**Who it is for**
- A maker of compact gear heads and small automation axes. It sells motor and gear head as one unit and pays for every unit that comes back.
- It needs a flat AC servo motor with position feedback that runs from its present drive.

**Performance**
- 200 W at 3,000 rpm: 0.637 N m continuous, 1.91 N m peak, 4,500 rpm at most.
- The three-phase drive runs on 100 V mains and gives 2.7 A continuous, 8.4 A peak (rms).
- Feedback: 2,048 lines a turn and an index, over three RS-422 pairs that also report the pole position at power-up.
- Shaft loads: 245 N radial, 12 mm in front of the mounting face, with 68 N thrust either way.
- Bearing life: 8,000 h at 3,000 rpm with both loads at full, which is two years of two shifts.

**Fit**
- Flange 80 mm square, pilot 70 h7 and 3 mm high, four M6 bolts on a 90 mm circle, put in from the motor side.
- Plain 10 h6 output, ending 17 mm in front of the mounting face, for a pinion.
- At most 70 mm long behind the mounting face. Cable outlets rise at most 20 mm above the body.
- At most 1.6 kg.
- Separate power and feedback leads, at least 200 mm long, ending in our 4-pole and 9-pole plugs. A tug must not reach the electrical joints.

**Surroundings and service**
- Air of 0 to 40 °C, full rating behind a warm gear head, storage down to -20 °C.
- IP55, except for the plugs and the shaft opening, which the gear head covers.
- Our workshop must be able to renew the position sensing without disturbing the shaft's bearings.

**Volume and cost**
- 20,000 a year.
- Works cost of €80 or less, with leads and plugs.

---

**What the drive and the gear head ask**

The drive's current sets the torque constant: 0.637 / 2.7 = 0.236 N m per ampere, held when warm. At 4,500 rpm the motor's own voltage must stay well under the 100 V or so that the drive can give.

The pinion load sits 12 mm in front of the mounting face. With bearing centres 3 and 42 mm behind it, the front bearing takes 245 × 54 / 39 = 339 N and the rear one 94 N.

**Fitting everything into 70 mm**

A distributed winding has overlapping end turns that stand 10 mm or more beyond the steel at each end. A coil on each tooth needs little over 4 mm. The finished body is 62 mm long. A distributed winding would add about 6 mm in front and 2 mm behind, which is all that the limit leaves. I choose twelve slots with one coil per tooth, and eight poles.

The rear bearing sits inside the ring of coil ends and their connection board. Placed behind the lead terminals it would add 6 mm for no gain. A boxed encoder with its own bearings is some 30 mm deep and would end at about 78 mm, so the code disc rides on the motor's shaft.

**Torque from 22.5 mm of steel**

Forty-five layers of 0.5 mm electrical steel make the stack, with a 34 mm bore. At about 1 T in the gap, each pole gives 2 × 17 × 22.5 / 4 mm² × 1 T = 0.19 mWb. The rotor's skew takes 4.5%, so four coils of 46 turns in series link 184 × 0.866 × 0.955 × 0.19 mWb = 0.029 Wb. That gives 1.5 × 4 × 0.029 × √2 = 0.246 N m per ampere, and about 67 V between leads at 4,500 rpm.

Coils wound in place through narrow slots fill them poorly. I split the core instead: a star of teeth, joined round the bore by 0.5 mm bridges, takes ready-wound bobbins from outside, and a closed yoke ring then shrinks over the tooth ends. The bridges leak some flux. In return, one die stacks the whole star with interlocking dimples and nothing is welded.

The rotor carries one neodymium ring, 33 mm outside and 2.5 mm thick, where eight segments would mean eight bonding jobs. It is magnetised after bonding, with poles skewed by 15°, one full cogging period of this slot and pole count. Steel grows with heat and the brittle ring hardly does, so 0.1 mm of silicone adhesive lies between them. A glass-fibre band leaves 0.35 mm of air.

**A frame that grips hot steel**

The frame must hold the core and carry its heat away. In steel it would weigh about 230 g more and conduct heat far worse, so it is aluminium. Aluminium loosens as it warms: of 0.08 mm fit at 20 °C, 72 × 0.0000115 × 75 = 0.06 mm goes by 95 °C. Tolerances can take the rest, so the core sits in retaining compound and an ear of the yoke lies in a groove of the frame.

The M6 bolts go in from the motor side, so the body's corners are hollowed behind the flange. That leaves only 2 mm of wall there. I estimate 194 MPa at its skin, more than die-cast A380 bears before it yields. The frame is therefore extruded 6061-T6, good for 240 MPa, with hollows and key groove straight from the die.

**Brackets, and screws in narrow lobes**

Brackets and encoder cover are die-cast A380. At 20,000 a year the dies cost little per piece, and milling such pockets from bar would eat the cost aim. Castings need draft, even walls and 0.5 mm of stock where they are turned.

Four M4 × 45 screws tie rear bracket and frame to the front bracket, 2 kN each. An ordinary 7 mm head with 0.4 mm clearance would leave under 0.2 mm of cover wall outside it. I use 5.5 mm heads on captive washers.

**Bearings that keep the disc in place**

The front bearing is a 6002, clamped between a shoulder and a screwed steel retainer, with a shim chosen to take up play. The rear 6000 slides in its seat against a wave washer of 150 N/mm × 0.55 mm = 82 N. That exceeds the 68 N thrust, so a push from the pinion cannot carry the shaft through the bearing's play. Only 0.1 mm less squeeze would undo that, so the chain of length tolerances needs a sum.

A pull forwards puts 82 + 68 = 150 N on the front bearing. With 339 N radial the equivalent load is about 450 N, and (5,600 / 450)³ million turns is over 10,000 h. A 6000 in front would fall short of 8,000 h.

The shaft is C45. At the root of the 10 mm stub, 245 N × 8 mm gives 20 MPa in bending.

**Feedback without setting a gap**

A magnet-and-chip sensor is cheaper, but errors of a few tenths of a degree are usual, and one line is 0.18°. I take a glass disc between an infrared LED and a detector. Hub, shaft shoulder and moulded carrier fix the gap at 0.7 mm, within the detector's 0.3 to 1 mm, so nobody sets it. At 4,500 rpm the lines pass at 2,048 × 75 = 154 kHz; the detector follows 400 kHz. A multiplexer and line driver, still to be chosen and placed on the board, must send the pole signals first and the counts afterwards over the same three pairs.

**Leads that take a tug**

A separate M12 gland would add its own 5 mm hexagon to the outlet and pass 20 mm. Gland body and lead bush are one glass-filled nylon moulding instead, 17.4 mm high with its nut. Claws bite 0.4 mm into the power cable's jacket, and the cores lie in slack bows behind it. A steel bar squeezes the encoder cable from 6 to 5 mm.

O-rings seal outlet block and cover, each squeezed by about a quarter. Liquid sealant closes the spigots.

**Assembly and service**

Bobbins go on the star, the yoke over them, and the connection board on their pins. The stator is varnished and the warmed frame slid over it. Shaft and magnet become a balanced rotor, which is pressed into the front bearing. Stator and rear bracket follow, and the tie screws close the motor.

Carrier, disc and board go on next. The board is shifted until the signals peak. A pin key, reaching through the board's open middle, turns the hub to the poles, and one M3 screw locks it. The cover follows. All this comes off again with the tie screws left tight. The LED's leads plug into sockets, so nothing is unsoldered.

**Check against the brief**

- Continuous torque: 0.246 × 2.7 = 0.664 N m, a margin of 4% that rests on the assumed 1 T in the gap. That field must be calculated with the magnet hot and the bridges leaking, then tested.
- Peak torque: 0.246 × 8.4 = 2.07 N m on the same assumed 1 T, less what the teeth lose near saturation. The 1.91 N m asked for allows them 7%, a thin margin, to be checked in the same calculation and tested.
- Speed: 67 V of about 100 V at 4,500 rpm without load. What resistance and inductance add under load isn't shown: it needs the coils' inductance.
- Rating at 40 °C air: to be tested. I estimate 32 W of loss and 95 °C at the frame behind a gear head. How much hotter the windings run, against class B's 130 °C, is still to be worked out. The nitrile seals bear 100 °C and there is no temperature sensor, so the drive must guard against overload. A frame that hot burns a hand at a touch, so it bears a yellow hot-surface sign opposite the rating label, and the instructions call for a guard that leaves the motor its cooling air wherever people can reach it.
- Shaft loads: 20 MPa in the stub, some 40 MPa with its notch, against about 200 MPa for C45 in rotating bending: met. Bearing life: over 10,000 h by fatigue; how long the grease lasts at full heat is to be tested.
- Feedback: 2,048 lines, index and pole tracks, met. Sending them over three pairs, with the pole position at power-up, is missed: a multiplexer and line driver that bear the board's heat have to be chosen, timed to suit the drive and placed, and the model has neither. The sending is then to be tested.
- Flange 80 mm square, pilot 70 h7 and 3 mm high, four holes for M6 bolts on 90 mm, 10 h6 output to 17 mm: met.
- Length 62 mm of 70, outlet 17.4 mm of 20: met.
- Mass: aluminium 0.4, stator steel 0.35, rotor 0.2, copper 0.1 and the rest under 0.3, so under 1.4 kg of 1.6 kg, met, to be confirmed on the scales.
- Leads: more than 210 mm outside the body, 200 asked, met. Their hold under a tug is to be tested.
- IP55: to be tested.
- Storage at -20 °C: to be tested. The frame's fit tightens to about 0.11 mm, and by the same estimate the skin at the hollows passes 240 MPa and yields locally, while the mean through the wall is about 154 MPa. Before release I must find what grip that leaves at 95 °C; if too little, the wall there must grow. The tie screws keep some 0.9 kN each.
- Service: met, but renewed sensing must be aligned with its signals running.
- Cost: not costed against the €80. Pieces, bought parts and assembly need pricing before release. Die-cast brackets, die-stacked steel, the single magnet ring and the fixed optical gap serve it.

design.py (build123d, millimetres) builds the pieces and their assembly, and ends with product, the parts list, where each made piece names the folder of its shop programs. Its other words: bodies: what moves as one, the first standing still; joins: how the copies of a body hold; joints: a tree, each at 0 in the pose drawn; flexible: thin and springy; cables: drawn only; order: each copy with the way it comes from, and how far; show: about six seconds of the product at work; in_place: wound, tied or threaded where it sits; yearly: how many are made in a year; spec: the ratings, loads, sizes and flows of such a product; drives: what moves each axis; tolerances: datums, sizes and fits that matter, by piece. Part 1 of 2:

FILE: design.py
"""Flat AC servo motor, 200 W, 100 V, 3000 rpm: 12 slots, 8 poles, optical encoder, stub shaft."""

from math import atan2, cos, degrees, hypot, radians, sin, tan

from build123d import *


# Motor coordinates: z runs along the shaft from the mounting face rearward, y is up.
# Angles about the shaft count from x, anticlockwise as seen from the rear.

# Body
SIZE = 80
FLANGE_T, FLANGE_CORNER_R = 8, 7
HOLLOW_AT, HOLLOW_R, EDGE_R = 24.8, 7, 2.5  # corner hollows that let a key reach the mounting bolts
FRAME_AT, REAR_AT, LENGTH = 11.5, 44, 62
REAR_T = 4.5
FRAME_L, COVER_AT = REAR_AT - FRAME_AT, REAR_AT + REAR_T
STOCK = 0.5  # on the machined faces of the castings
DRAFT, CORE_DRAFT, PIN_DRAFT, PLASTIC_DRAFT = 1.5, 3, 2.5, 1
CHAMFER, CAST_R = 0.3, 0.8

# Mounting face: 80 mm servo flange, pilot 70 h7, four M6 bolts on PCD 90
PILOT_D, PILOT_H, PILOT_FIT = 70, 3, 0.015
MOUNT_PCD, MOUNT_D, MOUNT_CORE_D = 90, 7, 6
TIE_PCD, TIE_ANGLE, TIE_D = 83, 30, 4
TIE_CLEAR_D, TIE_L, TIE_HEAD_D, TIE_HEAD_H = 4.3, 45, 5.5, 4  # small heads, as the lobes have no room for others
TIE_WASHER_D, TIE_WASHER_T, TIE_SEAT_D, TIE_SEAT_DEPTH = 6.3, 0.8, 6.5, 1  # a captive washer, in a spot face
RECESS_D, RECESS_AT = 49.8, 1

# Front bearing and its clamp
FRONT_BEARING = (15, 32, 9)  # 6002, clearance C3: bore, outside, width
FRONT_RING_D, BALL_D = 20.4, 4.5
FRONT_BEARING_AT = -1.5
HUB_END = FRONT_BEARING_AT + FRONT_BEARING[2]
SEAT_PLAY = 0.01  # H7 seats round the outer rings
RETAINER_T, RETAINER_D, RETAINER_OPENING_D = 0.8, 49.2, 21
CUP_D, CUP_R, CUP_ROOT_R = 36, 2, 0.7
CROWN_D, CROWN_H = 29, 0.4  # keeps the retainer off the bearing's seal
SHIM_BORE, SHIM_T = 27, 0.2  # chosen at assembly to leave the outer ring no play
CLAMP_PCD, CLAMP_ANGLE, CLAMP_SCREW_D, CLAMP_CLEAR_D, CLAMP_SCREW_L = 42, 90, 2.5, 2.9, 6
STOP_D, STOP_BORE, STOP_T = 36, 28, 1.5  # the bracket's shoulder behind the outer ring

# Inside of the front bracket
FRONT_HUB_D, POCKET_AT, POCKET_D = 49, 2, 67
FRONT_SPIGOT_D, FRONT_SPIGOT_L, SPIGOT_PLAY = 71, 1.4, 0.05  # the spigot ends short of the first lamination's dimples
RIBS, RIB_T, RIB_TOP = 6, 2.4, 6.5
TIE_CORE_D, LOBE_CORE_D, SIDE_CORE_D, SIDE_CORE_AT, CORE_L = 3.1, 5.2, 3.4, (14.3, 36.9), 8.5

# Stator core: a star of teeth, shrunk into a closed yoke ring
SLOTS, FIRST_TOOTH = 12, 195
STATOR_D, STATOR_BORE, SHRINK = 72, 34, 0.08  # the frame's walls at the hollows bear no tighter fit; at 95 C, 0.02 of it is left
STACK_AT, LAYERS, LAYER_T = 13.5, 45, 0.5
STACK_L = LAYERS * LAYER_T
STACK_MID, STACK_END = STACK_AT + STACK_L / 2, STACK_AT + STACK_L
TOOTH_W, SHOE_W, SHOE_TIP, SHOE_ROOT, BRIDGE_W = 5.2, 8.1, 16.9, 18.85, 0.5
YOKE_AT = 30.5  # the flats that the bobbins stand on
NOTCH_AT, TOOTH_FIT, TOOTH_PLAY, PUNCH_R = 31.3, 0.02, 0.04, 0.3  # tight over the teeth's ends, free at their flanks
DIMPLE_D, DIMPLE_H, TOOTH_DIMPLE_R, YOKE_DIMPLE_R = 1.5, 0.25, 26, 33.6  # half-sheared; each locks in the layer in front
KEY_ANGLE, KEY_W, KEY_TOP, KEY_PLAY = 60, 3, 37.2, 0.3  # an ear of the yoke, in a groove of the frame

# Bobbins and coils, about the middle of the bobbin's window
CORE_HALF = (STACK_L + DIMPLE_H) / 2
BOBBIN_MID = STACK_END - CORE_HALF
BOBBIN_IN, BOBBIN_OUT, BOBBIN_WALL, BOBBIN_PLAY = 18.9, 30.45, 0.95, 0.1
BED_W, BED_L, BED_R = TOOTH_W + 2 * BOBBIN_WALL, 2 * (CORE_HALF + BOBBIN_WALL), 0.8  # the tube that the wire lies on
WIRE_D, TURNS, TAPE_T = 0.6, 46, 0.1  # 0.66 over the enamel, in layers of 14, 14, 11 and 7 turns
BUILD = ((BOBBIN_IN + BOBBIN_WALL, 1.35), (24.8, 2.7), (BOBBIN_OUT - BOBBIN_WALL, 2.7))  # the winding's depth along the tooth
INNER_FLANGE, OUTER_FLANGE = (9.9, BED_L + 4), (15, BED_L + 6.2)
POST_W, POST_OUT, POST_TOP = 11, 32.7, CORE_HALF + 3
STANDOFF_W, STANDOFF_TOP = 5, CORE_HALF + 5
PIN_D, PIN_L, PIN_R, PIN_Y, PIN_DEPTH, PIN_NOTCH_W = 1, 6, 31.1, 4, 2, 2.4

# Connection board
BOARD_T = 1.2
LINK_BOARD_D, LINK_BOARD_BORE, LINK_BOARD_AT = 66, 36, BOBBIN_MID + STANDOFF_TOP
LEAD_NOTCH_W, LEAD_NOTCH_AT, PIN_HOLE_D = 4.6, 27, 1.3
TERMINALS = {"U": (19.9, FIRST_TOOTH - 12), "W": (22.5, FIRST_TOOTH), "V": (25.1, FIRST_TOOTH + 12)}  # radius, angle; U-V-W turns the shaft anticlockwise, seen from the load
TERMINAL_D, TERMINAL_H, TERMINAL_FLOOR, TERMINAL_PIN_D, TERMINAL_HOLE_D = 2.4, 1.8, 0.2, 1.3, 1.4

# Shaft
STUB_D, STUB_L, STUB_CHAMFER, STUB_ROOT_R, SHOULDER_AT = 10, 17, 0.6, 0.6, -4  # 10 h6, for the gear head's pinion
CENTRE_D, CENTRE_PILOT_D, CENTRE_DEPTH = 2.6, 1.6, 3
COLLAR_D, CORE_SEAT_D, REAR_COLLAR_D, TAIL_D, TAIL_END = 19, 16, 14, 7, 52
TAIL_CENTRE_D, TAIL_THREAD_L, TAIL_HOLE_L = 4.2, 7, 8  # a tapped centre hole
STUB_FIT, FRONT_FIT, REAR_FIT = 0.005, 0.01, 0.005  # h6; m5, which carries the thrust; k5

# Rotor
ROTOR_D, MAGNET_T, BAND_T = 33, 2.5, 0.15
CORE_D, CORE_FIT, GLUE_GAP = ROTOR_D - 2 * MAGNET_T, 0.03, 0.1  # the elastic glue line takes up the core's growth with heat
BALANCE_D, BALANCE_T, BALANCE_BORE = 31, 1.2, CORE_SEAT_D + 0.15

# Rear bracket, from its face on the frame
REAR_BEARING = (10, 26, 8)  # 6000
REAR_RING_D = 15.1
WEB_AT, WEB_TOP, PAD_D, CENTRE_HOLE_D = 2, 4.2, 52, 19  # the encoder's pad is level with the rim
REAR_HUB_AT = WEB_AT - REAR_BEARING[2]
REAR_BEARING_AT = REAR_AT + REAR_HUB_AT
REAR_SPIGOT_L, REAR_SPIGOT_BORE, REAR_HUB_D = 2, 68.5, 33
WAVE_D, WAVE_BORE, WAVE_T, WAVE_ROOM, WAVE_PRESS, WAVES = 25.5, 19.5, 0.4, 1, 0.55, 3  # 150 N/mm, so 82 N: more than the rated thrust
SEAT_FLOOR = WEB_AT + WAVE_ROOM
REAR_RIB_W, REAR_RIB_H = 5.4, 1.5  # they carry the threads of the encoder's screws
LIP_D, LIP_T, LIP_H = 68.7, 1.4, 1.2  # the cover's pilot
COVER_RING, COVER_RING_SEAT_D, COVER_RING_ROOM = (70, 1.5), 73, 1.15
EARTH_R, EARTH_ANGLE, EARTH_BOSS_D, EARTH_SCREW_D, EARTH_SCREW_L, LUG_T = 29.5, -60, 6, 3, 5, 0.6
LUG_L, LUG_BARREL_D, LUG_WAY = 9, 2.2, 40
LED_RELIEF_W, LED_RELIEF_DEPTH, LED_RIB_H = 7.6, 1.8, 1  # keeps the LED's can and leads off the earthed metal

# Encoder
ENCODER_AT = COVER_AT
HUB_AT, HUB_D, HUB_FLANGE_D, HUB_FLANGE_T, HUB_PLAY, HUB_BORE_L = 47.5, 14, 19, 1, 0.02, 4.8  # it stands on the shaft's shoulder
HUB_SCREW_D, HUB_CLEAR_D, HUB_SCREW_L = 3, 3.4, 8
HUB_KEY_PCD, HUB_KEY_D, HUB_KEY_DEPTH = 9.6, 1.5, 1.5  # for the pin key that turns the disc to the poles
DISC_AT, DISC_D, DISC_BORE, DISC_T, DISC_PLAY, TRACK_R = 53, 39, 13, 1, 0.2, 17.5  # the disc is centred by its track as it is bonded
HUB_TOP = DISC_AT + DISC_T
OPTICAL_GAP, DETECTOR = 0.7, (5, 5, 0.9)  # the detector reads from 0.3 to 1, and to 0.2 off its place
ENCODER_BOARD_AT = HUB_TOP + OPTICAL_GAP + DETECTOR[2]
ENCODER_BOARD_D, ENCODER_BOARD_BORE, ENCODER_BOARD_FLAT = 54, 14, 21.5
CARRIER_D, CARRIER_WALL, CARRIER_H = 43.4, 1.5, ENCODER_BOARD_AT - ENCODER_AT
CARRIER_PILOT_L, CARRIER_PILOT_PLAY, CARRIER_BORE = 1.3, 0.1, 16
DETECTOR_NOTCH_W, DETECTOR_NOTCH_DEPTH = 7, 1.3  # in the carrier's wall
CARRIER_PCD, CARRIER_ANGLES, CARRIER_POST_D = 46, (45, 135, 270), 5.2
CARRIER_SCREW_D, CARRIER_CLEAR_D, CARRIER_SCREW_L = 2, 2.4, 12
PEG_D, PEG_L, PEG_PLAY = 1.4, 1.4, 0.2  # the play is the board's room for aligning
BOARD_PEG_L, BOARD_PEG_R, BOARD_PEG_ANGLES, CLOCK_PEG = 2.4, 20.95, (225, 330), (0, -15)
LED_D, LED_H, LED_RIM_D, LED_RIM_T, LED_SOCKET_H = 4.7, 4.3, 5.4, 0.4, 3.3
LED_LEAD_D, LED_LEAD_R, LED_LEAD_PITCH, LED_LEAD_TOP = 0.45, 23.2, 2.54, 0.6  # the leads end so far up in the board
GUIDE, GUIDE_HOLE_D = (3.6, 6, 4.6), (1.5, 1)  # a column of the carrier holds the leads under their sockets
LED_JACK_D, LED_JACK_L, LED_HOLE_D = 1.3, 2.6, 1.4
SOCKET_AT, SOCKET, SOCKET_WALL, SOCKET_PITCH, LATCH = -18.5, (17.25, 6.1, 2), 0.9, 1.5, 0.35  # Molex Pico-Lock, nine poles, side entry

# Cover
COVER_L, COVER_WALL = LENGTH - COVER_AT, 2.4
COVER_ROOM = COVER_L - COVER_WALL
COVER_SCREW_AT, NOTCH_W, NOTCH_DEPTH = (15.2, 36), 8, 3.5
COVER_SCREW_D, COVER_CLEAR_D, COVER_SCREW_L = 3, 3.4, 14
COVER_BORE = LIP_D + 0.4
TIE_POCKET_D, TIE_POCKET_DEPTH = 6.3, 4.3  # drilled
GROMMET_AT, GROMMET_D, GROMMET_RIM_D, GROMMET_RIM_T, GROMMET_L, GROMMET_SQUEEZE = 54.5, 8, 9.6, 1.2, 6, 0.5
GRIP_AT, GRIP_GAP, GRIP_RIB_W, GRIP_BOSS_D, GRIP_HOLE_DEPTH = (6.2, 28.5), 5, 3.5, 5.6, 6.5  # a bar squeezes the cable's jacket onto a rib
GRIP_BAR, GRIP_CLEAR_D, JACKET_END = (19.8, 7.4, 1.5), 2.7, 26
GRIP_SEAT = GROMMET_AT - GRIP_GAP / 2

# Power outlet, from the gland's axis on top of the frame
GLAND_AT = 39
BLOCK_W, BLOCK_FRONT, BLOCK_BACK, BLOCK_H = 22, -6, 6, 5.6
LUG_H, LUG_X, LUG_Y = 3.6, 6.2, 0.7  # the rear corners are lowered for the screw heads
BLOCK_SCREWS_AT, BLOCK_SCREW_D, BLOCK_CLEAR_D, BLOCK_SCREW_L = ((7.9, -2.8), (8.5, 3)), 2, 2.4, 6  # a pair each side of the seal
BLOCK_SINK_D = 4.3  # the front pair is sunk
BLOCK_HOLE_DEPTH = 3.6  # blind, as the holes lie outside the O-ring
NECK_D = 10
GLAND_D, GLAND_PITCH, NECK_TOP, NUT_THREAD_L = 12, 1, 14.2, 4.2  # M12 cable gland, whose nut is threaded only within its hexagon
GLAND_THREAD_TOP, CLAW_GUIDE_D = 11.8, 9.8  # above the thread a plain collar guides the claws
NUT_AT, NUT_AF, NUT_HEX_H, NUT_D, NUT_H, NUT_WALL, NUT_TURN = 8, 14, 4.8, 13, 9.4, 1.1, 2
SLEEVE_D, SLEEVE_AT, SLEEVE_L, SLEEVE_SQUEEZE = 8.2, 9, 3.5, 0.5
CLAWS, CLAW_SLOT, CLAW_RING_H, CLAW_BITE, NUT_CONE = 8, 0.5, 1.2, 0.4, 1  # the nut's cone bends the claws so far into the cable's jacket
CLAWS_AT = SLEEVE_AT + SLEEVE_L - SLEEVE_SQUEEZE
OUTLET_D, BUSH_L, BUSH_BORE, CABLE_SEAT = 7, 3.9, 5, 3
OUTLET_RING, OUTLET_RING_SEAT_D, OUTLET_RING_ROOM = (7, 1), 9.6, 0.75
POWER_CABLE_D, ENCODER_CABLE_D, LEAD_D, SIGNAL_WIRE_D = 6.5, 6, 1.5, 0.7
PLUG_PITCH, PLUG_L = 4.14, 24  # Mini-Universal MATE-N-LOK
LABEL, LABEL_R, LABEL_T = (36, 24), 2, 0.2
SIGN_D = 28  # the circle through the hot-surface sign's corners, before they are rounded

UP = (Align.CENTER, Align.CENTER, Align.MIN)
DOWN = (Align.CENTER, Align.CENTER, Align.MAX)


def polar(r, angle):
    return r * cos(radians(angle)), r * sin(radians(angle))


def circle_of(d, count, first):
    return [polar(d / 2, first + 360 * k / count) for k in range(count)]


def four_of(x, y):
    return [(x, y), (-y, x), (-x, -y), (y, -x)]


def lean(height, angle):
    """How far a drafted wall moves sideways over its height."""
    return height * tan(radians(angle))


MOUNT_HOLES = circle_of(MOUNT_PCD, 4, 45)
TIE_HOLES = circle_of(TIE_PCD, 4, TIE_ANGLE)
LOBE_CORES = [(y, x) for x, y in TIE_HOLES]
SIDE_CORES = [*four_of(-SIDE_CORE_AT[0], SIDE_CORE_AT[1]), *four_of(*SIDE_CORE_AT)]
CLAMP_HOLES = circle_of(CLAMP_PCD, 3, CLAMP_ANGLE)
CARRIER_HOLES = [polar(CARRIER_PCD / 2, angle) for angle in CARRIER_ANGLES]
COVER_HOLES = four_of(*COVER_SCREW_AT)
BOARD_PEGS = [polar(BOARD_PEG_R, angle) for angle in BOARD_PEG_ANGLES]
BLOCK_HOLES = [(side * x, y) for x, y in BLOCK_SCREWS_AT for side in (-1, 1)]
GRIP_HOLES = [(side * GRIP_AT[0], GRIP_AT[1]) for side in (-1, 1)]
HUB_KEY_HOLES = circle_of(HUB_KEY_PCD, 2, 0)
TOOTH_DIMPLES, YOKE_DIMPLES = circle_of(2 * TOOTH_DIMPLE_R, SLOTS, FIRST_TOOTH), circle_of(2 * YOKE_DIMPLE_R, SLOTS // 2, FIRST_TOOTH)
LED_HOLES = [(LED_LEAD_R, side * LED_LEAD_PITCH / 2) for side in (-1, 1)]
EARTH_HOLE = polar(EARTH_R, EARTH_ANGLE)
TOOTH_ANGLES = [FIRST_TOOTH + 360 * k / SLOTS for k in range(SLOTS)]
PIN_HOLES = [[polar(hypot(PIN_R, PIN_Y), angle + side * degrees(atan2(PIN_Y, PIN_R))) for side in (-1, 1)] for angle in TOOTH_ANGLES]


def half_section(*points):
    """The half section of a round piece from its (radius, z) corners; a third number rounds that corner."""
    with BuildSketch(Plane.XZ) as section:
        Polygon(*[point[:2] for point in points], align=None)
        for r, z, radius in [point for point in points if len(point) == 3]:
            fillet(section.vertices().sort_by_distance((r, z, 0))[0], radius)
    return section.sketch


def body_outline(z=0):
    """The square with four hollowed corners that brackets, frame and cover share."""
    with BuildSketch(Plane.XY.offset(z)) as outline:
        Rectangle(SIZE, SIZE)
        with GridLocations(SIZE, SIZE, 2, 2):
            RectangleRounded(SIZE - 2 * HOLLOW_AT, SIZE - 2 * HOLLOW_AT, HOLLOW_R, mode=Mode.SUBTRACT)
        fillet(outline.vertices().group_by(lambda v: round(hypot(v.X, v.Y), 3))[-1], EDGE_R)
    return outline.sketch


def at(z, points):
    return [Pos(x, y, z) for x, y in points]


def from_front(z, points):
    return [Pos(x, y, z) * Rot(180, 0, 0) for x, y in points]


# ---------------------------------------------------------------- housing

def core_pin(d, length):
    """The room that a tapered, round-ended pin of the die leaves, from its root along +z."""
    with BuildPart() as pin:
        revolve(half_section((0, 0), (d / 2, 0), (d / 2 - lean(length, PIN_DRAFT), length, CAST_R), (0, length)), Axis.Z)
    return pin.part


def front_casting():
    """The front bracket as it leaves the die, which parts at the flange's rear face."""
    back, spigot_end = FRAME_AT + STOCK, FRAME_AT + FRONT_SPIGOT_L
    pilot_r, recess_r, spigot_r = PILOT_D / 2 + STOCK, RECESS_D / 2 - STOCK, FRONT_SPIGOT_D / 2 + STOCK
    hub_r, stop_end, bore_r, floor = FRONT_HUB_D / 2, HUB_END + STOP_T, FRONT_BEARING[1] / 2 - STOCK, RECESS_AT - STOCK
    with BuildPart() as casting:
        with BuildSketch(Plane.XY.offset(FLANGE_T)):
            RectangleRounded(SIZE, SIZE, FLANGE_CORNER_R)
        extrude(amount=-(FLANGE_T + STOCK), taper=DRAFT)
        extrude(body_outline(FLANGE_T), amount=back - FLANGE_T, taper=DRAFT)
        # pilot and spigot
        revolve(half_section(
            (0, -PILOT_H), (pilot_r, -PILOT_H), (pilot_r + lean(PILOT_H, CORE_DRAFT), -STOCK, CAST_R), (pilot_r + 1.3, -STOCK),
            (spigot_r + 1.2, back), (spigot_r + lean(FRONT_SPIGOT_L, CORE_DRAFT), back, CAST_R), (spigot_r, spigot_end), (0, spigot_end),
        ), Axis.Z)
        # recess, bore, the bearing's shoulder and the pocket round the hub
        revolve(half_section(
            (0, -PILOT_H), (recess_r, -PILOT_H), (recess_r - lean(PILOT_H + floor, CORE_DRAFT), floor, CAST_R), (bore_r, floor),
            (bore_r - lean(HUB_END - RECESS_AT, CORE_DRAFT), HUB_END - STOCK, 0.5), (STOP_BORE / 2 + lean(STOP_T + STOCK, 2 * CORE_DRAFT), HUB_END - STOCK),
            (STOP_BORE / 2, stop_end), (STOP_D / 2, stop_end), (STOP_D / 2 + lean(STOP_T, 2 * CORE_DRAFT), HUB_END, CAST_R),
            (hub_r, HUB_END), (hub_r + lean(3, CORE_DRAFT), HUB_END - 3, 1.5), (hub_r + 4, POCKET_AT, 1.5),
            (POCKET_D / 2 - lean(spigot_end - POCKET_AT, DRAFT), POCKET_AT, 1.5), (POCKET_D / 2, spigot_end), (0, spigot_end),
        ), Axis.Z, mode=Mode.SUBTRACT)
        with BuildSketch(Plane.XY.offset(RECESS_AT)):
            with PolarLocations((FRONT_HUB_D + POCKET_D) / 4, RIBS):
                Rectangle((POCKET_D - FRONT_HUB_D) / 2 + 2, RIB_T + 2 * lean(RIB_TOP - RECESS_AT, CORE_DRAFT))
        extrude(amount=RIB_TOP - RECESS_AT, taper=CORE_DRAFT)
        fillet(casting.edges(Select.NEW), 0.6)
        with Locations(at(-STOCK, MOUNT_HOLES)):
            Cone(MOUNT_CORE_D / 2 + lean(FLANGE_T, CORE_DRAFT), MOUNT_CORE_D / 2, FLANGE_T + STOCK, align=UP, mode=Mode.SUBTRACT)
        # the tie screws' holes are cored from both sides, the lobes from behind
        with Locations(at(-STOCK, TIE_HOLES) + from_front(back, TIE_HOLES)):
            Cone(TIE_CORE_D / 2, TIE_CORE_D / 2 - lean(back / 2, CORE_DRAFT), (back + STOCK) / 2, align=UP, mode=Mode.SUBTRACT)
        for cores, d in ((LOBE_CORES, LOBE_CORE_D), (SIDE_CORES, SIDE_CORE_D)):
            with Locations(from_front(back, cores)):
                add(core_pin(d, CORE_L), mode=Mode.SUBTRACT)
    return casting.part


def make_front_bracket():
    pilot_r, recess_r = (PILOT_D - PILOT_FIT) / 2, RECESS_D / 2
    seat_r, spigot_r = (FRONT_BEARING[1] + SEAT_PLAY) / 2, (FRONT_SPIGOT_D - SPIGOT_PLAY) / 2
    spigot_end = FRAME_AT + FRONT_SPIGOT_L
    with BuildPart() as bracket:
        add(front_casting())
        # mounting face and pilot
        revolve(half_section((pilot_r - CHAMFER - 1, -PILOT_H - 1), (pilot_r, CHAMFER - PILOT_H), (pilot_r, 0), (SIZE, 0), (SIZE, -PILOT_H - 1)), Axis.Z, mode=Mode.SUBTRACT)
        chamfer(bracket.faces().filter_by(Plane.XY).sort_by_distance((SIZE / 2 - 2, 0, 0))[0].outer_wire().edges(), CHAMFER)
        # recess, and the bearing's seat up to its shoulder
        revolve(half_section(
            (0, -PILOT_H), (recess_r + CHAMFER, -PILOT_H), (recess_r, CHAMFER - PILOT_H), (recess_r, RECESS_AT),
            (seat_r + CHAMFER, RECESS_AT), (seat_r, RECESS_AT + CHAMFER), (seat_r, HUB_END), (0, HUB_END),
        ), Axis.Z, mode=Mode.SUBTRACT)
        # spigot for the frame
        revolve(half_section(
            (0, spigot_end), (spigot_r - CHAMFER, spigot_end), (spigot_r, spigot_end - CHAMFER), (spigot_r, FRAME_AT),
            (SIZE, FRAME_AT), (SIZE, spigot_end + 1), (0, spigot_end + 1),
        ), Axis.Z, mode=Mode.SUBTRACT)
        with Locations(from_front(0, MOUNT_HOLES)):
            CounterSinkHole(MOUNT_D / 2, MOUNT_D / 2 + CHAMFER, FLANGE_T + 1, 90)
        with Locations(from_front(0, TIE_HOLES)):
            CounterSinkHole(TIE_D / 2, TIE_D / 2 + CHAMFER, FRAME_AT + 1, 90)
        with Locations(at(HUB_END, CLAMP_HOLES)):
            Hole(CLAMP_SCREW_D / 2, HUB_END - RECESS_AT)
    return bracket.part


def key_outline(play=0):
    """The yoke's ear, or with play the frame's groove for it."""
    with BuildSketch() as key:
        with PolarLocations(KEY_TOP + play, 1, KEY_ANGLE):
            RectangleRounded(2 * KEY_W, KEY_W + play, 0.5, align=(Align.MAX, Align.CENTER))
    return key.sketch


def make_frame():
    """Extruded with its key groove; the stator core is shrunk in from the rear, up to a shoulder."""
    front_r, seat_r, shoulder = FRONT_SPIGOT_D / 2, (STATOR_D - SHRINK) / 2, STACK_AT - FRAME_AT
    top = Plane((0, SIZE / 2, GLAND_AT - FRAME_AT), x_dir=(-1, 0, 0), z_dir=(0, 1, 0))
    with BuildPart() as frame:
        extrude(body_outline(), amount=FRAME_L)
        chamfer(frame.edges().group_by(Axis.Z)[0], CHAMFER)
        revolve(half_section(
            (0, 0), (front_r + CHAMFER, 0), (front_r, CHAMFER), (front_r, shoulder), (seat_r, shoulder),
            (seat_r, FRAME_L - CHAMFER), (seat_r + CHAMFER, FRAME_L), (0, FRAME_L),
        ), Axis.Z, mode=Mode.SUBTRACT)
        extrude(key_outline(KEY_PLAY), amount=FRAME_L, mode=Mode.SUBTRACT)
        with Locations(TIE_HOLES):
            Hole(TIE_CLEAR_D / 2)
        with Locations(top):
            Hole(OUTLET_D / 2, 8)
            with Locations(BLOCK_HOLES):
                Hole(BLOCK_SCREW_D / 2, BLOCK_HOLE_DEPTH)
    return frame.part


def rear_casting():
    """The rear bracket as it leaves the die, which parts at the rim's rear face."""
    hub_r, hub_l, pad_top = REAR_HUB_D / 2, REAR_BEARING[2], REAR_T + STOCK
    seat_r, hole_r = REAR_BEARING[1] / 2 - STOCK, CENTRE_HOLE_D / 2 - STOCK
    spigot_r, spigot_l = STATOR_D / 2 + STOCK, REAR_SPIGOT_L + STOCK
    lip_r, lip_top = LIP_D / 2, REAR_T + LIP_H
    relief_end = LED_LEAD_R - 1
    with BuildPart() as casting:
        extrude(body_outline(REAR_T), amount=-(REAR_T + STOCK), taper=DRAFT)
        Cylinder(STATOR_D / 2, 2 * REAR_T, mode=Mode.SUBTRACT)
        revolve(half_section(
            (hole_r, pad_top), (PAD_D / 2 - 0.6, pad_top), (PAD_D / 2 + 0.2, WEB_TOP, CAST_R),
            (lip_r - LIP_T - lean(lip_top - WEB_TOP, CORE_DRAFT), WEB_TOP, CAST_R), (lip_r - LIP_T, lip_top), (lip_r - lean(LIP_H, CORE_DRAFT), lip_top), (lip_r, REAR_T),
            (spigot_r + 1.1, REAR_T), (spigot_r + 1.1, -STOCK), (spigot_r + lean(spigot_l, CORE_DRAFT), -STOCK, CAST_R), (spigot_r, -spigot_l),
            (REAR_SPIGOT_BORE / 2, -spigot_l), (REAR_SPIGOT_BORE / 2 - lean(spigot_l + WEB_AT, 1.5 * CORE_DRAFT), WEB_AT, CAST_R),
            (hub_r + lean(hub_l, CORE_DRAFT), WEB_AT, 1), (hub_r, REAR_HUB_AT), (seat_r, REAR_HUB_AT),
            (seat_r - lean(hub_l, CORE_DRAFT), SEAT_FLOOR - STOCK, CAST_R), (hole_r - lean(pad_top - SEAT_FLOOR, 2 * CORE_DRAFT), SEAT_FLOOR - STOCK),
        ), Axis.Z)
        # boss for the earth screw, tied to the lip
        with BuildSketch(Plane.XY.offset(WEB_TOP)):
            with PolarLocations(EARTH_R, 1, EARTH_ANGLE):
                Circle(EARTH_BOSS_D / 2)
                Rectangle(lip_r - EARTH_R - 0.6, EARTH_BOSS_D, align=(Align.MIN, Align.CENTER))
        extrude(amount=lip_top - WEB_TOP, taper=2 * CORE_DRAFT)
        # ribs from the hub to the encoder's screws, and a low one under the LED
        for angles, end, width, height in ((CARRIER_ANGLES, CARRIER_PCD / 2, REAR_RIB_W, REAR_RIB_H), ([0], relief_end, LED_RELIEF_W + 2.4, LED_RIB_H)):
            with BuildSketch(Plane.XY.offset(WEB_AT)):
                for angle in angles:
                    with PolarLocations(end, 1, angle):
                        Circle(width / 2)
                        Rectangle(end - hub_r + 1.5, width, align=(Align.MAX, Align.CENTER))
            extrude(amount=-height, taper=4 * CORE_DRAFT)
        # room for the LED and its leads
        with BuildSketch(Plane.XY.offset(pad_top)):
            SlotCenterPoint(((TRACK_R + relief_end) / 2, 0), (TRACK_R, 0), LED_RELIEF_W)
        extrude(amount=-LED_RELIEF_DEPTH - STOCK, taper=4 * CORE_DRAFT, mode=Mode.SUBTRACT)
    return casting.part


def make_rear_bracket():
    spigot_r, seat_r = (STATOR_D - SHRINK - SPIGOT_PLAY) / 2, (REAR_BEARING[1] + 2 * SEAT_PLAY) / 2
    with BuildPart() as bracket:
        add(rear_casting())
        # spigot for the frame
        revolve(half_section(
            (REAR_HUB_D / 2 + 2, -REAR_SPIGOT_L), (spigot_r - CHAMFER, -REAR_SPIGOT_L), (spigot_r, CHAMFER - REAR_SPIGOT_L),
            (spigot_r, 0), (SIZE, 0), (SIZE, REAR_HUB_AT), (REAR_HUB_D / 2 + 2, REAR_HUB_AT),
        ), Axis.Z, mode=Mode.SUBTRACT)
        # bearing seat, centre hole and the encoder's pad
        revolve(half_section(
            (0, REAR_HUB_AT), (seat_r + CHAMFER, REAR_HUB_AT), (seat_r, REAR_HUB_AT + CHAMFER), (seat_r, SEAT_FLOOR), (CENTRE_HOLE_D / 2, SEAT_FLOOR),
            (CENTRE_HOLE_D / 2, REAR_T), (PAD_D / 2 + 0.1, REAR_T), (PAD_D / 2 + 0.1, REAR_T + LIP_H), (0, REAR_T + LIP_H),
        ), Axis.Z, mode=Mode.SUBTRACT)
        # seat of the cover's O-ring
        with BuildSketch(Plane.XY.offset(REAR_T)):
            Circle(COVER_RING_SEAT_D / 2)
            Circle(LIP_D / 2, mode=Mode.SUBTRACT)
        extrude(amount=-COVER_RING_ROOM, mode=Mode.SUBTRACT)
        for holes, d in ((COVER_HOLES, COVER_SCREW_D), (CARRIER_HOLES, CARRIER_SCREW_D), ([EARTH_HOLE], EARTH_SCREW_D)):
            with Locations(holes):
                Hole(d / 2)
        with Locations(at(REAR_T, TIE_HOLES)):
            CounterBoreHole(TIE_CLEAR_D / 2, TIE_SEAT_D / 2, TIE_SEAT_DEPTH)
        with Locations(at(REAR_T, [CLOCK_PEG])):
            Hole((PEG_D + PEG_PLAY) / 2, PEG_L + 0.4)
    return bracket.part


def cover_casting():
    """The cover as it leaves the die, which parts at the sealing face."""
    seat, boss_at = COVER_L - NOTCH_DEPTH, GRIP_SEAT - COVER_AT
    with BuildPart() as casting:
        extrude(body_outline(), amount=COVER_L, taper=DRAFT)
        fillet(casting.edges().group_by(Axis.Z)[-1], 0.5)
        revolve(half_section(
            (0, 0), (COVER_BORE / 2 + CHAMFER, 0), (COVER_BORE / 2, CHAMFER), (COVER_BORE / 2 - lean(COVER_ROOM, CORE_DRAFT), COVER_ROOM, CAST_R), (0, COVER_ROOM),
        ), Axis.Z, mode=Mode.SUBTRACT)
        # cores that keep the lobes thin
        for cores, d in ((TIE_HOLES + LOBE_CORES, LOBE_CORE_D), (SIDE_CORES[:4], SIDE_CORE_D)):
            with Locations(cores):
                add(core_pin(d, CORE_L), mode=Mode.SUBTRACT)
        # bosses and rib of the cable's clamp
        with Locations(at(boss_at, GRIP_HOLES)):
            Cone(GRIP_BOSS_D / 2, GRIP_BOSS_D / 2 + lean(COVER_ROOM - boss_at, CORE_DRAFT), COVER_ROOM - boss_at, align=UP)
        with BuildSketch(Plane.XY.offset(boss_at + GRIP_GAP)):
            with Locations((0, GRIP_AT[1])):
                Rectangle(2 * GRIP_AT[0], GRIP_RIB_W)
        extrude(amount=COVER_ROOM - boss_at - GRIP_GAP, taper=-2 * CORE_DRAFT)
        fillet(casting.faces().filter_by(Plane.XY).sort_by_distance((0, 0, COVER_ROOM))[0].inner_wires()[0].edges(), 0.5)
        # notches and holes for its screws
        with BuildSketch(Plane.XY.offset(COVER_L)):
            with PolarLocations(0, 4):
                with Locations((COVER_SCREW_AT[0], COVER_SCREW_AT[1] + NOTCH_W / 2)):
                    SlotCenterToCenter(NOTCH_W, NOTCH_W, rotation=90)
        extrude(amount=-NOTCH_DEPTH, taper=CORE_DRAFT, mode=Mode.SUBTRACT)
        with Locations(COVER_HOLES):
            Cone(COVER_CLEAR_D / 2 + lean(seat, PIN_DRAFT), COVER_CLEAR_D / 2, seat, align=UP, mode=Mode.SUBTRACT)
    return casting.part


def make_encoder_cover():
    with BuildPart() as cover:
        add(cover_casting())
        with Locations(Plane((0, SIZE / 2, GROMMET_AT - COVER_AT), z_dir=(0, 1, 0))):
            Hole(GROMMET_D / 2, 7)
        with Locations(from_front(0, TIE_HOLES)):
            Hole(TIE_POCKET_D / 2, TIE_POCKET_DEPTH)
        with Locations(from_front(GRIP_SEAT - COVER_AT, GRIP_HOLES)):
            Hole(CLAMP_SCREW_D / 2, GRIP_HOLE_DEPTH)
    return cover.part


def make_cable_clamp():
    length, width, thickness = GRIP_BAR
    with BuildPart() as bar:
        with BuildSketch():
            RectangleRounded(length, width, 2)
        extrude(amount=thickness)
        with GridLocations(2 * GRIP_AT[0], 0, 2, 1):
            Hole(GRIP_CLEAR_D / 2)
    return bar.part


def retainer_face(grow=0):
    """The retainer's section from the axis outward: its inner face, or with grow the outer one."""
    cup_at = FRONT_BEARING_AT - SHIM_T - RECESS_AT - grow
    wall = CUP_D / 2 - RETAINER_T + grow
    return [(CROWN_D / 2 - 1.2 + grow / 6, cup_at - CROWN_H), (CROWN_D / 2 + grow / 6, cup_at),
            (wall, cup_at, CUP_R - RETAINER_T + grow - 0.01), (wall, -grow, CUP_ROOT_R + RETAINER_T - grow - 0.01)]


def make_bearing_retainer():
    inner, outer = retainer_face(), retainer_face(RETAINER_T)
    with BuildPart() as retainer:
        revolve(half_section(
            (RETAINER_OPENING_D / 2, inner[0][1]), *inner, (RETAINER_D / 2, 0),
            (RETAINER_D / 2, -RETAINER_T), *outer[::-1], (RETAINER_OPENING_D / 2, outer[0][1]),
        ), Axis.Z)
        with Locations(CLAMP_HOLES):
            Hole(CLAMP_CLEAR_D / 2)
    return retainer.part


def make_outlet_block():
    """Gland body and lead bush in one; z is up, y rearward."""
    depth, middle = BLOCK_BACK - BLOCK_FRONT, (BLOCK_BACK + BLOCK_FRONT) / 2
    cable_r = POWER_CABLE_D / 2 + 0.05
    with BuildPart() as block:
        with BuildSketch():
            with Locations((0, middle)):
                RectangleRounded(BLOCK_W, depth, 0.6)
        extrude(amount=BLOCK_H, taper=PLASTIC_DRAFT)
        with BuildSketch(Plane.XY.offset(BLOCK_H)):
            with Locations((-LUG_X - 5, LUG_Y + 5), (LUG_X + 5, LUG_Y + 5)):
                RectangleRounded(10, 10, 2)
        extrude(amount=LUG_H - BLOCK_H, taper=PLASTIC_DRAFT, mode=Mode.SUBTRACT)
        with Locations((0, 0, BLOCK_H)):
            Cylinder(NECK_D / 2, NUT_AT - BLOCK_H, align=UP)
        with Locations((0, 0, NUT_AT)):
            Cylinder(GLAND_D / 2, GLAND_THREAD_TOP - NUT_AT, align=UP)
        chamfer(block.edges().sort_by(Axis.Z)[-1], CHAMFER)
        with Locations((0, 0, GLAND_THREAD_TOP)):
            Cylinder(CLAW_GUIDE_D / 2, NECK_TOP - GLAND_THREAD_TOP, align=UP)
        chamfer(block.edges().sort_by(Axis.Z)[-1], CHAMFER)
        with Locations((0, 0, OUTLET_RING_ROOM)):
            Cone(OUTLET_RING_SEAT_D / 2 + 0.02, OUTLET_RING_SEAT_D / 2, OUTLET_RING_ROOM, align=DOWN, mode=Mode.SUBTRACT)
            Cone(OUTLET_D / 2 - 0.12, OUTLET_D / 2 - 0.05, BUSH_L + OUTLET_RING_ROOM, align=DOWN)
        revolve(half_section(
            (0, -BUSH_L), (BUSH_BORE / 2, -BUSH_L), (BUSH_BORE / 2 + lean(BUSH_L + CABLE_SEAT, PLASTIC_DRAFT), CABLE_SEAT),
            (cable_r, CABLE_SEAT), (cable_r + 0.1, SLEEVE_AT), (SLEEVE_D / 2 - 0.05, SLEEVE_AT), (SLEEVE_D / 2, NECK_TOP), (0, NECK_TOP),
        ), Axis.Z, mode=Mode.SUBTRACT)
        with Locations(BLOCK_HOLES):
            Cone(BLOCK_CLEAR_D / 2 + 0.05, BLOCK_CLEAR_D / 2 - 0.02, LUG_H, align=UP, mode=Mode.SUBTRACT)
        with Locations(at(LUG_H, BLOCK_HOLES[:2])):
            Cone(BLOCK_SINK_D / 2, BLOCK_SINK_D / 2 + 0.04, BLOCK_H - LUG_H, align=UP, mode=Mode.SUBTRACT)
    return block.part


def make_rating_label():
    with BuildPart() as label:
        with BuildSketch():
            RectangleRounded(*LABEL, LABEL_R)
        extrude(amount=LABEL_T)
    return label.part


# ---------------------------------------------------------------- stator

def tooth_outline():
    """Twelve teeth, which thin bridges join round the bore."""
    flank = [(SHOE_TIP, SHOE_W / 2), (SHOE_ROOT, TOOTH_W / 2), (NOTCH_AT + TOOTH_FIT / 2, TOOTH_W / 2)]
    with BuildSketch() as star:
        Circle(STATOR_BORE / 2 + BRIDGE_W)
        with PolarLocations(0, SLOTS, FIRST_TOOTH):
            Polygon(*[(x, -y) for x, y in flank], *flank[::-1], align=None)
        fillet(star.vertices().filter_by(lambda v: hypot(v.X, v.Y) > YOKE_AT), PUNCH_R + 0.1)
        Circle(STATOR_BORE / 2, mode=Mode.SUBTRACT)
    return star.sketch


def yoke_outline():
    """A closed ring with a flat for each bobbin, a notch for each tooth, and one ear."""
    with BuildSketch() as ring:
        Circle(STATOR_D / 2)
        add(key_outline())
        RegularPolygon(YOKE_AT, SLOTS, major_radius=False, rotation=FIRST_TOOTH + 180 / SLOTS, mode=Mode.SUBTRACT)
        with PolarLocations(NOTCH_AT, SLOTS, FIRST_TOOTH):
            RectangleRounded(TOOTH_W, TOOTH_W + TOOTH_PLAY, PUNCH_R, align=(Align.MAX, Align.CENTER), mode=Mode.SUBTRACT)
    return ring.sketch


def lamination(outline, dimples):
    with BuildPart() as layer:
        extrude(outline, amount=LAYER_T, dir=(0, 0, 1))
        with Locations(dimples):
            Cylinder(DIMPLE_D / 2, DIMPLE_H, align=DOWN)
        with Locations(at(LAYER_T, dimples)):
            Cylinder(DIMPLE_D / 2, DIMPLE_H, align=DOWN, mode=Mode.SUBTRACT)
    return layer.part


def make_tooth_lamination():
    return lamination(tooth_outline(), TOOTH_DIMPLES)


def make_yoke_lamination():
    return lamination(yoke_outline(), YOKE_DIMPLES)


def bobbin_window():
    """The opening for the tooth, which a side core forms."""
    with BuildPart() as window:
        with BuildSketch(Plane.YZ.offset(BOBBIN_IN - 0.5)):
            RectangleRounded(TOOTH_W + 2 * BOBBIN_PLAY + 0.22, 2 * (CORE_HALF + BOBBIN_PLAY) + 0.22, 0.35)
        extrude(amount=BOBBIN_OUT - BOBBIN_IN + 1, taper=0.5)
    return window.part


def pin_notches():
    """The ways through the outer flange for the coil's ends, which the core that holds the pins forms."""
    with BuildPart() as notches:
        with BuildSketch(Plane.XY.offset(POST_TOP)):
            with Locations((PIN_R, -PIN_Y), (PIN_R, PIN_Y)):
                Rectangle(4, PIN_NOTCH_W)
        extrude(amount=STANDOFF_TOP - POST_TOP + 1, taper=-PLASTIC_DRAFT)
    return notches.part


def bobbin_blank():
    """The bobbin without its openings: x runs outward along the tooth, and the mould parts at y = 0."""
    blocks = [  # from x, to x, from z, to z, width
        (BOBBIN_IN, BOBBIN_IN + BOBBIN_WALL, -INNER_FLANGE[1] / 2, INNER_FLANGE[1] / 2, INNER_FLANGE[0]),
        (BOBBIN_OUT - BOBBIN_WALL, BOBBIN_OUT, -OUTER_FLANGE[1] / 2, OUTER_FLANGE[1] / 2, OUTER_FLANGE[0]),
        (BOBBIN_OUT - BOBBIN_WALL, POST_OUT, CORE_HALF + BOBBIN_PLAY, POST_TOP, POST_W),
        (BOBBIN_OUT - BOBBIN_WALL, POST_OUT, POST_TOP - 1, STANDOFF_TOP, STANDOFF_W),
    ]
    with BuildPart() as blank:
        with BuildSketch(Plane.YZ.offset(BOBBIN_IN + 0.5)):
            RectangleRounded(BED_W, BED_L, BED_R)
        extrude(amount=BOBBIN_OUT - BOBBIN_IN - 1)
        for x0, x1, z0, z1, width in blocks:
            with BuildSketch(Plane.XZ):
                with Locations((x0, z0)):
                    Rectangle(x1 - x0, z1 - z0, align=Align.MIN)
            extrude(amount=width / 2, both=True, taper=0.5)
    return blank.part


def make_bobbin():
    with BuildPart() as bobbin:
        add(bobbin_blank())
        add([bobbin_window(), pin_notches()], mode=Mode.SUBTRACT)
        with Locations(at(POST_TOP, [(PIN_R, -PIN_Y), (PIN_R, PIN_Y)])):
            Hole(PIN_D / 2, PIN_DEPTH)
    return bobbin.part


def wound(build):
    """All that lies within a winding of these (x, depth) on the bobbin's bed."""
    with BuildPart() as body:
        for x, depth in build:
            with BuildSketch(Plane.YZ.offset(x)):
                RectangleRounded(BED_W + 2 * depth, BED_L + 2 * depth, BED_R + depth)
        loft(ruled=True)
    return body.part


def make_stator_coil():
    """The winding as one body; its two ends are wrapped round the bobbin's pins"""
    start, end, tail_at = BUILD[0][0], BUILD[-1][0], POST_TOP + WIRE_D * 0.6
    with BuildPart() as coil:
        add(wound(BUILD))
        add(wound([(start, 0), (end, 0)]), mode=Mode.SUBTRACT)
        with BuildSketch(Plane.YZ.offset(end - WIRE_D / 2)):
            with Locations((-PIN_Y, tail_at), (PIN_Y, tail_at)):
                Circle(WIRE_D / 2)
        extrude(amount=PIN_R - end + WIRE_D / 2)
        with Locations(at(POST_TOP, [(PIN_R, -PIN_Y), (PIN_R, PIN_Y)])):
            Cylinder(PIN_D / 2 + WIRE_D, 2 * WIRE_D, align=UP)
            Cylinder(PIN_D / 2, 2 * WIRE_D, align=UP, mode=Mode.SUBTRACT)
    return coil.part


def make_coil_tape():
    """It binds the top layers, and parts each coil from the other phases beside it."""
    build = [*BUILD[:-1], (BUILD[-1][0] - WIRE_D / 2, BUILD[-1][1])]
    with BuildPart() as tape:
        add(wound([(x, depth + TAPE_T) for x, depth in build]))
        add(wound(build), mode=Mode.SUBTRACT)
    return tape.part


def make_connection_board():
    with BuildPart() as board:
        with BuildSketch():
            Circle(LINK_BOARD_D / 2)
            Circle(LINK_BOARD_BORE / 2, mode=Mode.SUBTRACT)
            with Locations((0, LEAD_NOTCH_AT + 4)):
                RectangleRounded(LEAD_NOTCH_W, 8, 1, mode=Mode.SUBTRACT)
        extrude(amount=BOARD_T)
        with Locations([hole for pair in PIN_HOLES for hole in pair]):
            Hole(PIN_HOLE_D / 2)
        with Locations([polar(*place) for place in TERMINALS.values()]):
            Hole(TERMINAL_HOLE_D / 2)
    return board.part


# ---------------------------------------------------------------- rotor

# The shaft's steps from the stub rearward: diameter, end, chamfer at the edge that stands free
SHAFT_STEPS = [
    (STUB_D - STUB_FIT, SHOULDER_AT, STUB_CHAMFER),
    (FRONT_BEARING[0] + FRONT_FIT, HUB_END, 0.5),
    (COLLAR_D, STACK_AT - BALANCE_T, CHAMFER),
    (CORE_SEAT_D + CORE_FIT, STACK_END + BALANCE_T + 0.3, 0.5),
    (REAR_COLLAR_D, REAR_BEARING_AT, CHAMFER),
    (REAR_BEARING[0] + REAR_FIT, HUB_AT, 0.5),
    (TAIL_D - HUB_PLAY, TAIL_END, CHAMFER),
]


def shaft_profile():
    """(radius, z) from the stub's end to the tail's."""
    points, start = [], -STUB_L
    for k, (d, end, edge) in enumerate(SHAFT_STEPS):
        r = d / 2
        points += [(r - edge, start), (r, start + edge), (r, end)] if k <= 2 else [(r, start), (r, end - edge), (r - edge, end)]
        start = end
    return points


def centre_hole(mouth_d, *bores):
    """(radius, depth) from a 60 degree mouth through (diameter, depth) bores to the drill's point."""
    points, start = [(mouth_d / 2, 0)], lean((mouth_d - bores[0][0]) / 2, 60)
    for d, depth in bores:
        points += [(d / 2, start), (d / 2, depth)]
        start = depth
    return [*points, (0, depth + lean(d / 2, 31))]


def make_shaft():
    front = centre_hole(CENTRE_D, (CENTRE_PILOT_D, CENTRE_DEPTH))
    rear = centre_hole(TAIL_CENTRE_D, (HUB_SCREW_D, TAIL_THREAD_L), (HUB_SCREW_D - 0.5, TAIL_HOLE_L))
    outside = shaft_profile()
    outside[2] = (*outside[2], STUB_ROOT_R)
    with BuildPart() as shaft:
        revolve(half_section(*[(r, depth - STUB_L) for r, depth in front[::-1]], *outside, *[(r, TAIL_END - depth) for r, depth in rear]), Axis.Z)
    return shaft.part


def make_rotor_core():
    with BuildPart() as core:
        Cylinder(CORE_D / 2 - GLUE_GAP, STACK_L, align=UP)
        Hole(CORE_SEAT_D / 2)
        chamfer(core.edges().filter_by(GeomType.CIRCLE), CHAMFER)
    return core.part


def make_rotor_magnet():
    """One ring, bonded unmagnetised; the finished rotor is given eight poles, skewed by 15 degrees against cogging."""
    with BuildPart() as magnet:
        Cylinder(ROTOR_D / 2, STACK_L, align=UP)
        Hole(CORE_D / 2)
        chamfer(magnet.edges().filter_by(GeomType.CIRCLE), CHAMFER)
    return magnet.part


def make_ring(outside, bore, height):
    with BuildPart() as ring:
        Cylinder(outside / 2, height, align=UP)
        Hole(bore / 2)
    return ring.part


def make_balance_ring():
    """The balancing drill's dimples differ from rotor to rotor and are left out"""
    return make_ring(BALANCE_D, BALANCE_BORE, BALANCE_T)


# ---------------------------------------------------------------- encoder

def hub_profile():
    """(radius, z) of the hub's outside, from its front end."""
    seat, end = DISC_AT - HUB_AT, HUB_TOP - HUB_AT
    pilot_r = (DISC_BORE - DISC_PLAY) / 2
    return [(HUB_D / 2 - CHAMFER, 0), (HUB_D / 2, CHAMFER), (HUB_D / 2, seat - HUB_FLANGE_T), (HUB_FLANGE_D / 2, seat - HUB_FLANGE_T),
            (HUB_FLANGE_D / 2, seat), (pilot_r, seat), (pilot_r, end - CHAMFER), (pilot_r - CHAMFER, end)]


def make_encoder_hub():
    """Its floor stands clear of the shaft's end, so that the screw clamps it on the shoulder."""
    bore, end = TAIL_D / 2, HUB_TOP - HUB_AT
    with BuildPart() as hub:
        revolve(half_section((HUB_CLEAR_D / 2, HUB_BORE_L), (bore, HUB_BORE_L), (bore, CHAMFER), (bore + CHAMFER, 0), *hub_profile(), (HUB_CLEAR_D / 2, end)), Axis.Z)
        with Locations(at(end, HUB_KEY_HOLES)):
            Hole(HUB_KEY_D / 2, HUB_KEY_DEPTH)
    return hub.part

def make_encoder_carrier():
    outer, inner = CARRIER_D / 2, CARRIER_D / 2 - CARRIER_WALL
    wall_lean, pilot_r = lean(CARRIER_H, 0.5), (CENTRE_HOLE_D - CARRIER_PILOT_PLAY) / 2
    with BuildPart() as carrier:
        revolve(half_section(
            (CARRIER_BORE / 2, -CARRIER_PILOT_L), (pilot_r - CHAMFER, -CARRIER_PILOT_L), (pilot_r - 0.02, CHAMFER - CARRIER_PILOT_L), (pilot_r, 0),
            (outer + wall_lean, 0), (outer, CARRIER_H), (inner, CARRIER_H), (inner - wall_lean, CARRIER_WALL, 0.5),
            (CARRIER_BORE / 2 + 0.05, CARRIER_WALL),
        ), Axis.Z)
        # room for the detector and its solder, wherever the board is aligned
        with BuildSketch(Plane.XY.offset(CARRIER_H)):
            with Locations((inner, 0)):
                Rectangle(3 * CARRIER_WALL, DETECTOR_NOTCH_W)
        extrude(amount=-DETECTOR_NOTCH_DEPTH, taper=PLASTIC_DRAFT, mode=Mode.SUBTRACT)
        with Locations(CARRIER_HOLES):
            Cone(CARRIER_POST_D / 2 + wall_lean, CARRIER_POST_D / 2, CARRIER_H, align=UP)
            Cone(CARRIER_CLEAR_D / 2, CARRIER_CLEAR_D / 2 + wall_lean, CARRIER_H, align=UP, mode=Mode.SUBTRACT)
        # the LED's socket, which takes it from underneath up to its rim, and the guide for its leads
        with Locations((TRACK_R, 0)):
            Cone(LED_D / 2 + 1.3, LED_D / 2 + 1.2, LED_SOCKET_H, align=UP)
            Cone(LED_D / 2 + 0.06, LED_D / 2 + 0.02, LED_SOCKET_H, align=UP, mode=Mode.SUBTRACT)
        with BuildSketch():
            with Locations((LED_LEAD_R, 0)):
                Rectangle(*GUIDE[:2])
        extrude(amount=GUIDE[2], taper=PLASTIC_DRAFT)
        with Locations(LED_HOLES):
            Cone(GUIDE_HOLE_D[0] / 2, GUIDE_HOLE_D[1] / 2, GUIDE[2], align=UP, mode=Mode.SUBTRACT)
        with Locations(at(CARRIER_H, BOARD_PEGS)):
            Cone(PEG_D / 2, PEG_D / 2 - 0.15, BOARD_PEG_L, align=UP)
        with Locations(CLOCK_PEG):
            Cone(PEG_D / 2 - 0.05, PEG_D / 2, PEG_L, align=DOWN)
    return carrier.part


def make_encoder_board():
    """Open in the middle for the hub's screw and key; the flat leaves room for the cable."""
    with BuildPart() as board:
        with BuildSketch():
            Circle(ENCODER_BOARD_D / 2)
            Circle(ENCODER_BOARD_BORE / 2, mode=Mode.SUBTRACT)
            with Locations((0, ENCODER_BOARD_FLAT)):
                Rectangle(ENCODER_BOARD_D, ENCODER_BOARD_D, align=(Align.CENTER, Align.MIN), mode=Mode.SUBTRACT)
        extrude(amount=BOARD_T)
        for holes, d in ((CARRIER_HOLES, CARRIER_CLEAR_D), (BOARD_PEGS, PEG_D + PEG_PLAY), (LED_HOLES, LED_HOLE_D)):
            with Locations(holes):
                Hole(d / 2)
    return board.part


# ---------------------------------------------------------------- bought parts

def make_bearing_inner(bearing, ring_d):
    bore, _, width = bearing
    with BuildPart() as ring:
        Cylinder(ring_d / 2, width, align=UP)
        Hole(bore / 2)
        chamfer(ring.edges().filter_by(GeomType.CIRCLE).group_by(SortBy.RADIUS)[0], CHAMFER)
        with Locations((0, 0, width / 2)):
            Torus(ring_d / 2 + 1.5, BALL_D / 2 + 0.02, mode=Mode.SUBTRACT)
    return ring.part


def make_bearing_outer(bearing, ring_d):
    """Outer ring with the balls and both seals as one body"""
    _, outside, width = bearing
    inner, land, r = ring_d / 2 + 0.05, outside / 2 - 2.3, outside / 2
    with BuildPart() as ring:
        revolve(half_section(
            (inner, CHAMFER), (land, CHAMFER), (land, 0), (r - CHAMFER, 0), (r, CHAMFER), (r, width - CHAMFER),
            (r - CHAMFER, width), (land, width), (land, width - CHAMFER), (inner, width - CHAMFER),
        ), Axis.Z)
        with Locations((0, 0, width / 2)):
            Torus(ring_d / 2 + 1.5, BALL_D / 2)
    return ring.part


def make_wave_washer():
    height = WAVE_ROOM + WAVE_PRESS - WAVE_T
    with BuildPart() as washer:
        with BuildLine(mode=Mode.PRIVATE) as rims:
            for d in (WAVE_BORE, WAVE_D):
                Spline([(*polar(d / 2, angle), height * (1 - cos(radians(WAVES * angle))) / 2) for angle in range(0, 360, 10)], periodic=True)
        add(Solid.extrude(Face.make_surface_from_curves(*rims.edges()), (0, 0, WAVE_T)))
    return washer.part


def make_o_ring(bore, cord):
    with BuildPart() as ring:
        Torus((bore + cord) / 2, cord / 2)
    return ring.part


PAN_HEADS = {2: (4, 1.6), 2.5: (4.5, 1.7), 3: (5.6, 2.4)}  # ISO 7045; M2.5 to JIS B 1111


def make_pan_screw(d, length):
    head_d, head_h = PAN_HEADS[d]
    with BuildPart() as screw:
        revolve(half_section((0, -length), (0.38 * d, -length), (d / 2, 0.12 * d - length), (d / 2, 0), (head_d / 2, 0), (head_d / 2, head_h, 0.55 * head_h), (0, head_h)), Axis.Z)
        for plane in (Plane.XZ, Plane.YZ):
            with BuildSketch(plane):
                with Locations((0, head_h)):
                    Trapezoid(0.58 * head_d, 0.7 * head_h, 55, rotation=180, align=(Align.CENTER, Align.MIN))
            extrude(amount=0.13 * d, both=True, mode=Mode.SUBTRACT)
    return screw.part


def make_socket_screw(d, length, head_d, head_h, key, edge):
    head = [(d / 2, 0), (head_d / 2, 0), (head_d / 2, head_h, edge), (0, head_h)]
    with BuildPart() as screw:
        revolve(half_section((0, -length), (0.38 * d, -length), (d / 2, 0.12 * d - length), *head), Axis.Z)
        with BuildSketch(Plane.XY.offset(head_h)):
            RegularPolygon(key / 2, 6, major_radius=False)
        extrude(amount=-0.6 * head_h, mode=Mode.SUBTRACT)
    return screw.part


def make_tie_screw():
    """With its captive washer as one body, from the washer's underside"""
    with BuildPart() as screw:
        Cylinder(TIE_WASHER_D / 2, TIE_WASHER_T, align=UP)
        with Locations((0, 0, TIE_WASHER_T)):
            add(make_socket_screw(TIE_D, TIE_L, TIE_HEAD_D, TIE_HEAD_H, 2.5, 0.3))
    return screw.part


def make_coil_pin():
    with BuildPart() as pin:
        Cylinder(PIN_D / 2, PIN_L, align=UP)
    return pin.part


def make_lead_terminal():
    with BuildPart() as terminal:
        Cylinder(TERMINAL_D / 2, TERMINAL_H, align=UP)
        Cylinder(TERMINAL_PIN_D / 2, BOARD_T + 0.2, align=DOWN)
        with Locations((0, 0, TERMINAL_H)):
            Box(LEAD_D, TERMINAL_D, TERMINAL_H - TERMINAL_FLOOR, align=DOWN, mode=Mode.SUBTRACT)
    return terminal.part


def make_earth_lug():
    with BuildPart() as lug:
        with BuildSketch():
            Circle(EARTH_SCREW_D)
            Rectangle(LUG_L / 2, 1.6, align=(Align.MIN, Align.CENTER))
        extrude(amount=LUG_T)
        Hole(EARTH_SCREW_D / 2 + 0.1)
        with BuildSketch(Plane.YZ.offset(LUG_L / 2)):
            with Locations((0, LUG_BARREL_D / 2)):
                Circle(LUG_BARREL_D / 2)
                Circle(LEAD_D / 2, mode=Mode.SUBTRACT)
        extrude(amount=LUG_L / 2)
    return lug.part


def make_warning_sign():
    """A triangle that stands on its side, with y up"""
    with BuildPart() as sign:
        with BuildSketch() as outline:
            Polygon(*circle_of(SIGN_D, 3, 90), align=None)
            fillet(outline.vertices(), LABEL_R)
        extrude(amount=LABEL_T)
    return sign.part


def make_gland_nut():
    """The cone under its dome closes the claws."""
    roof, corner = NUT_H - NUT_WALL, NUT_AF / 2 / cos(radians(30))
    with BuildPart() as nut:
        with BuildSketch():
            RegularPolygon(NUT_AF / 2, 6, major_radius=False, rotation=30)
        extrude(amount=NUT_H)
        revolve(half_section(
            (0, 0), (corner + 1, 0), (corner + 1, NUT_HEX_H - 0.6), (NUT_D / 2, NUT_HEX_H), (NUT_D / 2, NUT_H, 1.8), (0, NUT_H),
        ), Axis.Z, mode=Mode.INTERSECT)
        revolve(half_section(
            (0, 0), (GLAND_D / 2, 0), (GLAND_D / 2, NUT_THREAD_L), (NECK_D / 2, NUT_THREAD_L), (NECK_D / 2, roof - NUT_CONE), (NECK_D / 2 - NUT_CONE, roof), (0, roof),
        ), Axis.Z, mode=Mode.SUBTRACT)
        Hole(POWER_CABLE_D / 2 + 0.25)
    return nut.part


def make_gland_claws():
    """As the nut has closed them; their ring slides in the neck and squeezes the seal."""
    inner, outer, head = POWER_CABLE_D / 2 + 0.05, SLEEVE_D / 2 - 0.1, NECK_D / 2 - 0.3
    roof, neck = NUT_AT + NUT_H - NUT_WALL - CLAWS_AT, NECK_TOP - CLAWS_AT + 0.4
    cone = [(r, roof - (r - NECK_D / 2 + NUT_CONE)) for r in (head, outer + 0.1)]
    with BuildPart() as claws:
        revolve(half_section(
            (inner, 0), (outer, 0), (outer, CLAW_RING_H), (outer - 0.2, neck), (head, neck), *cone, (POWER_CABLE_D / 2 - CLAW_BITE, cone[1][1]), (inner, CLAW_RING_H),
        ), Axis.Z)
        with Locations((0, 0, CLAW_RING_H)):
            with PolarLocations(outer, CLAWS):
                Box(outer, CLAW_SLOT, roof, align=UP, mode=Mode.SUBTRACT)
    return claws.part
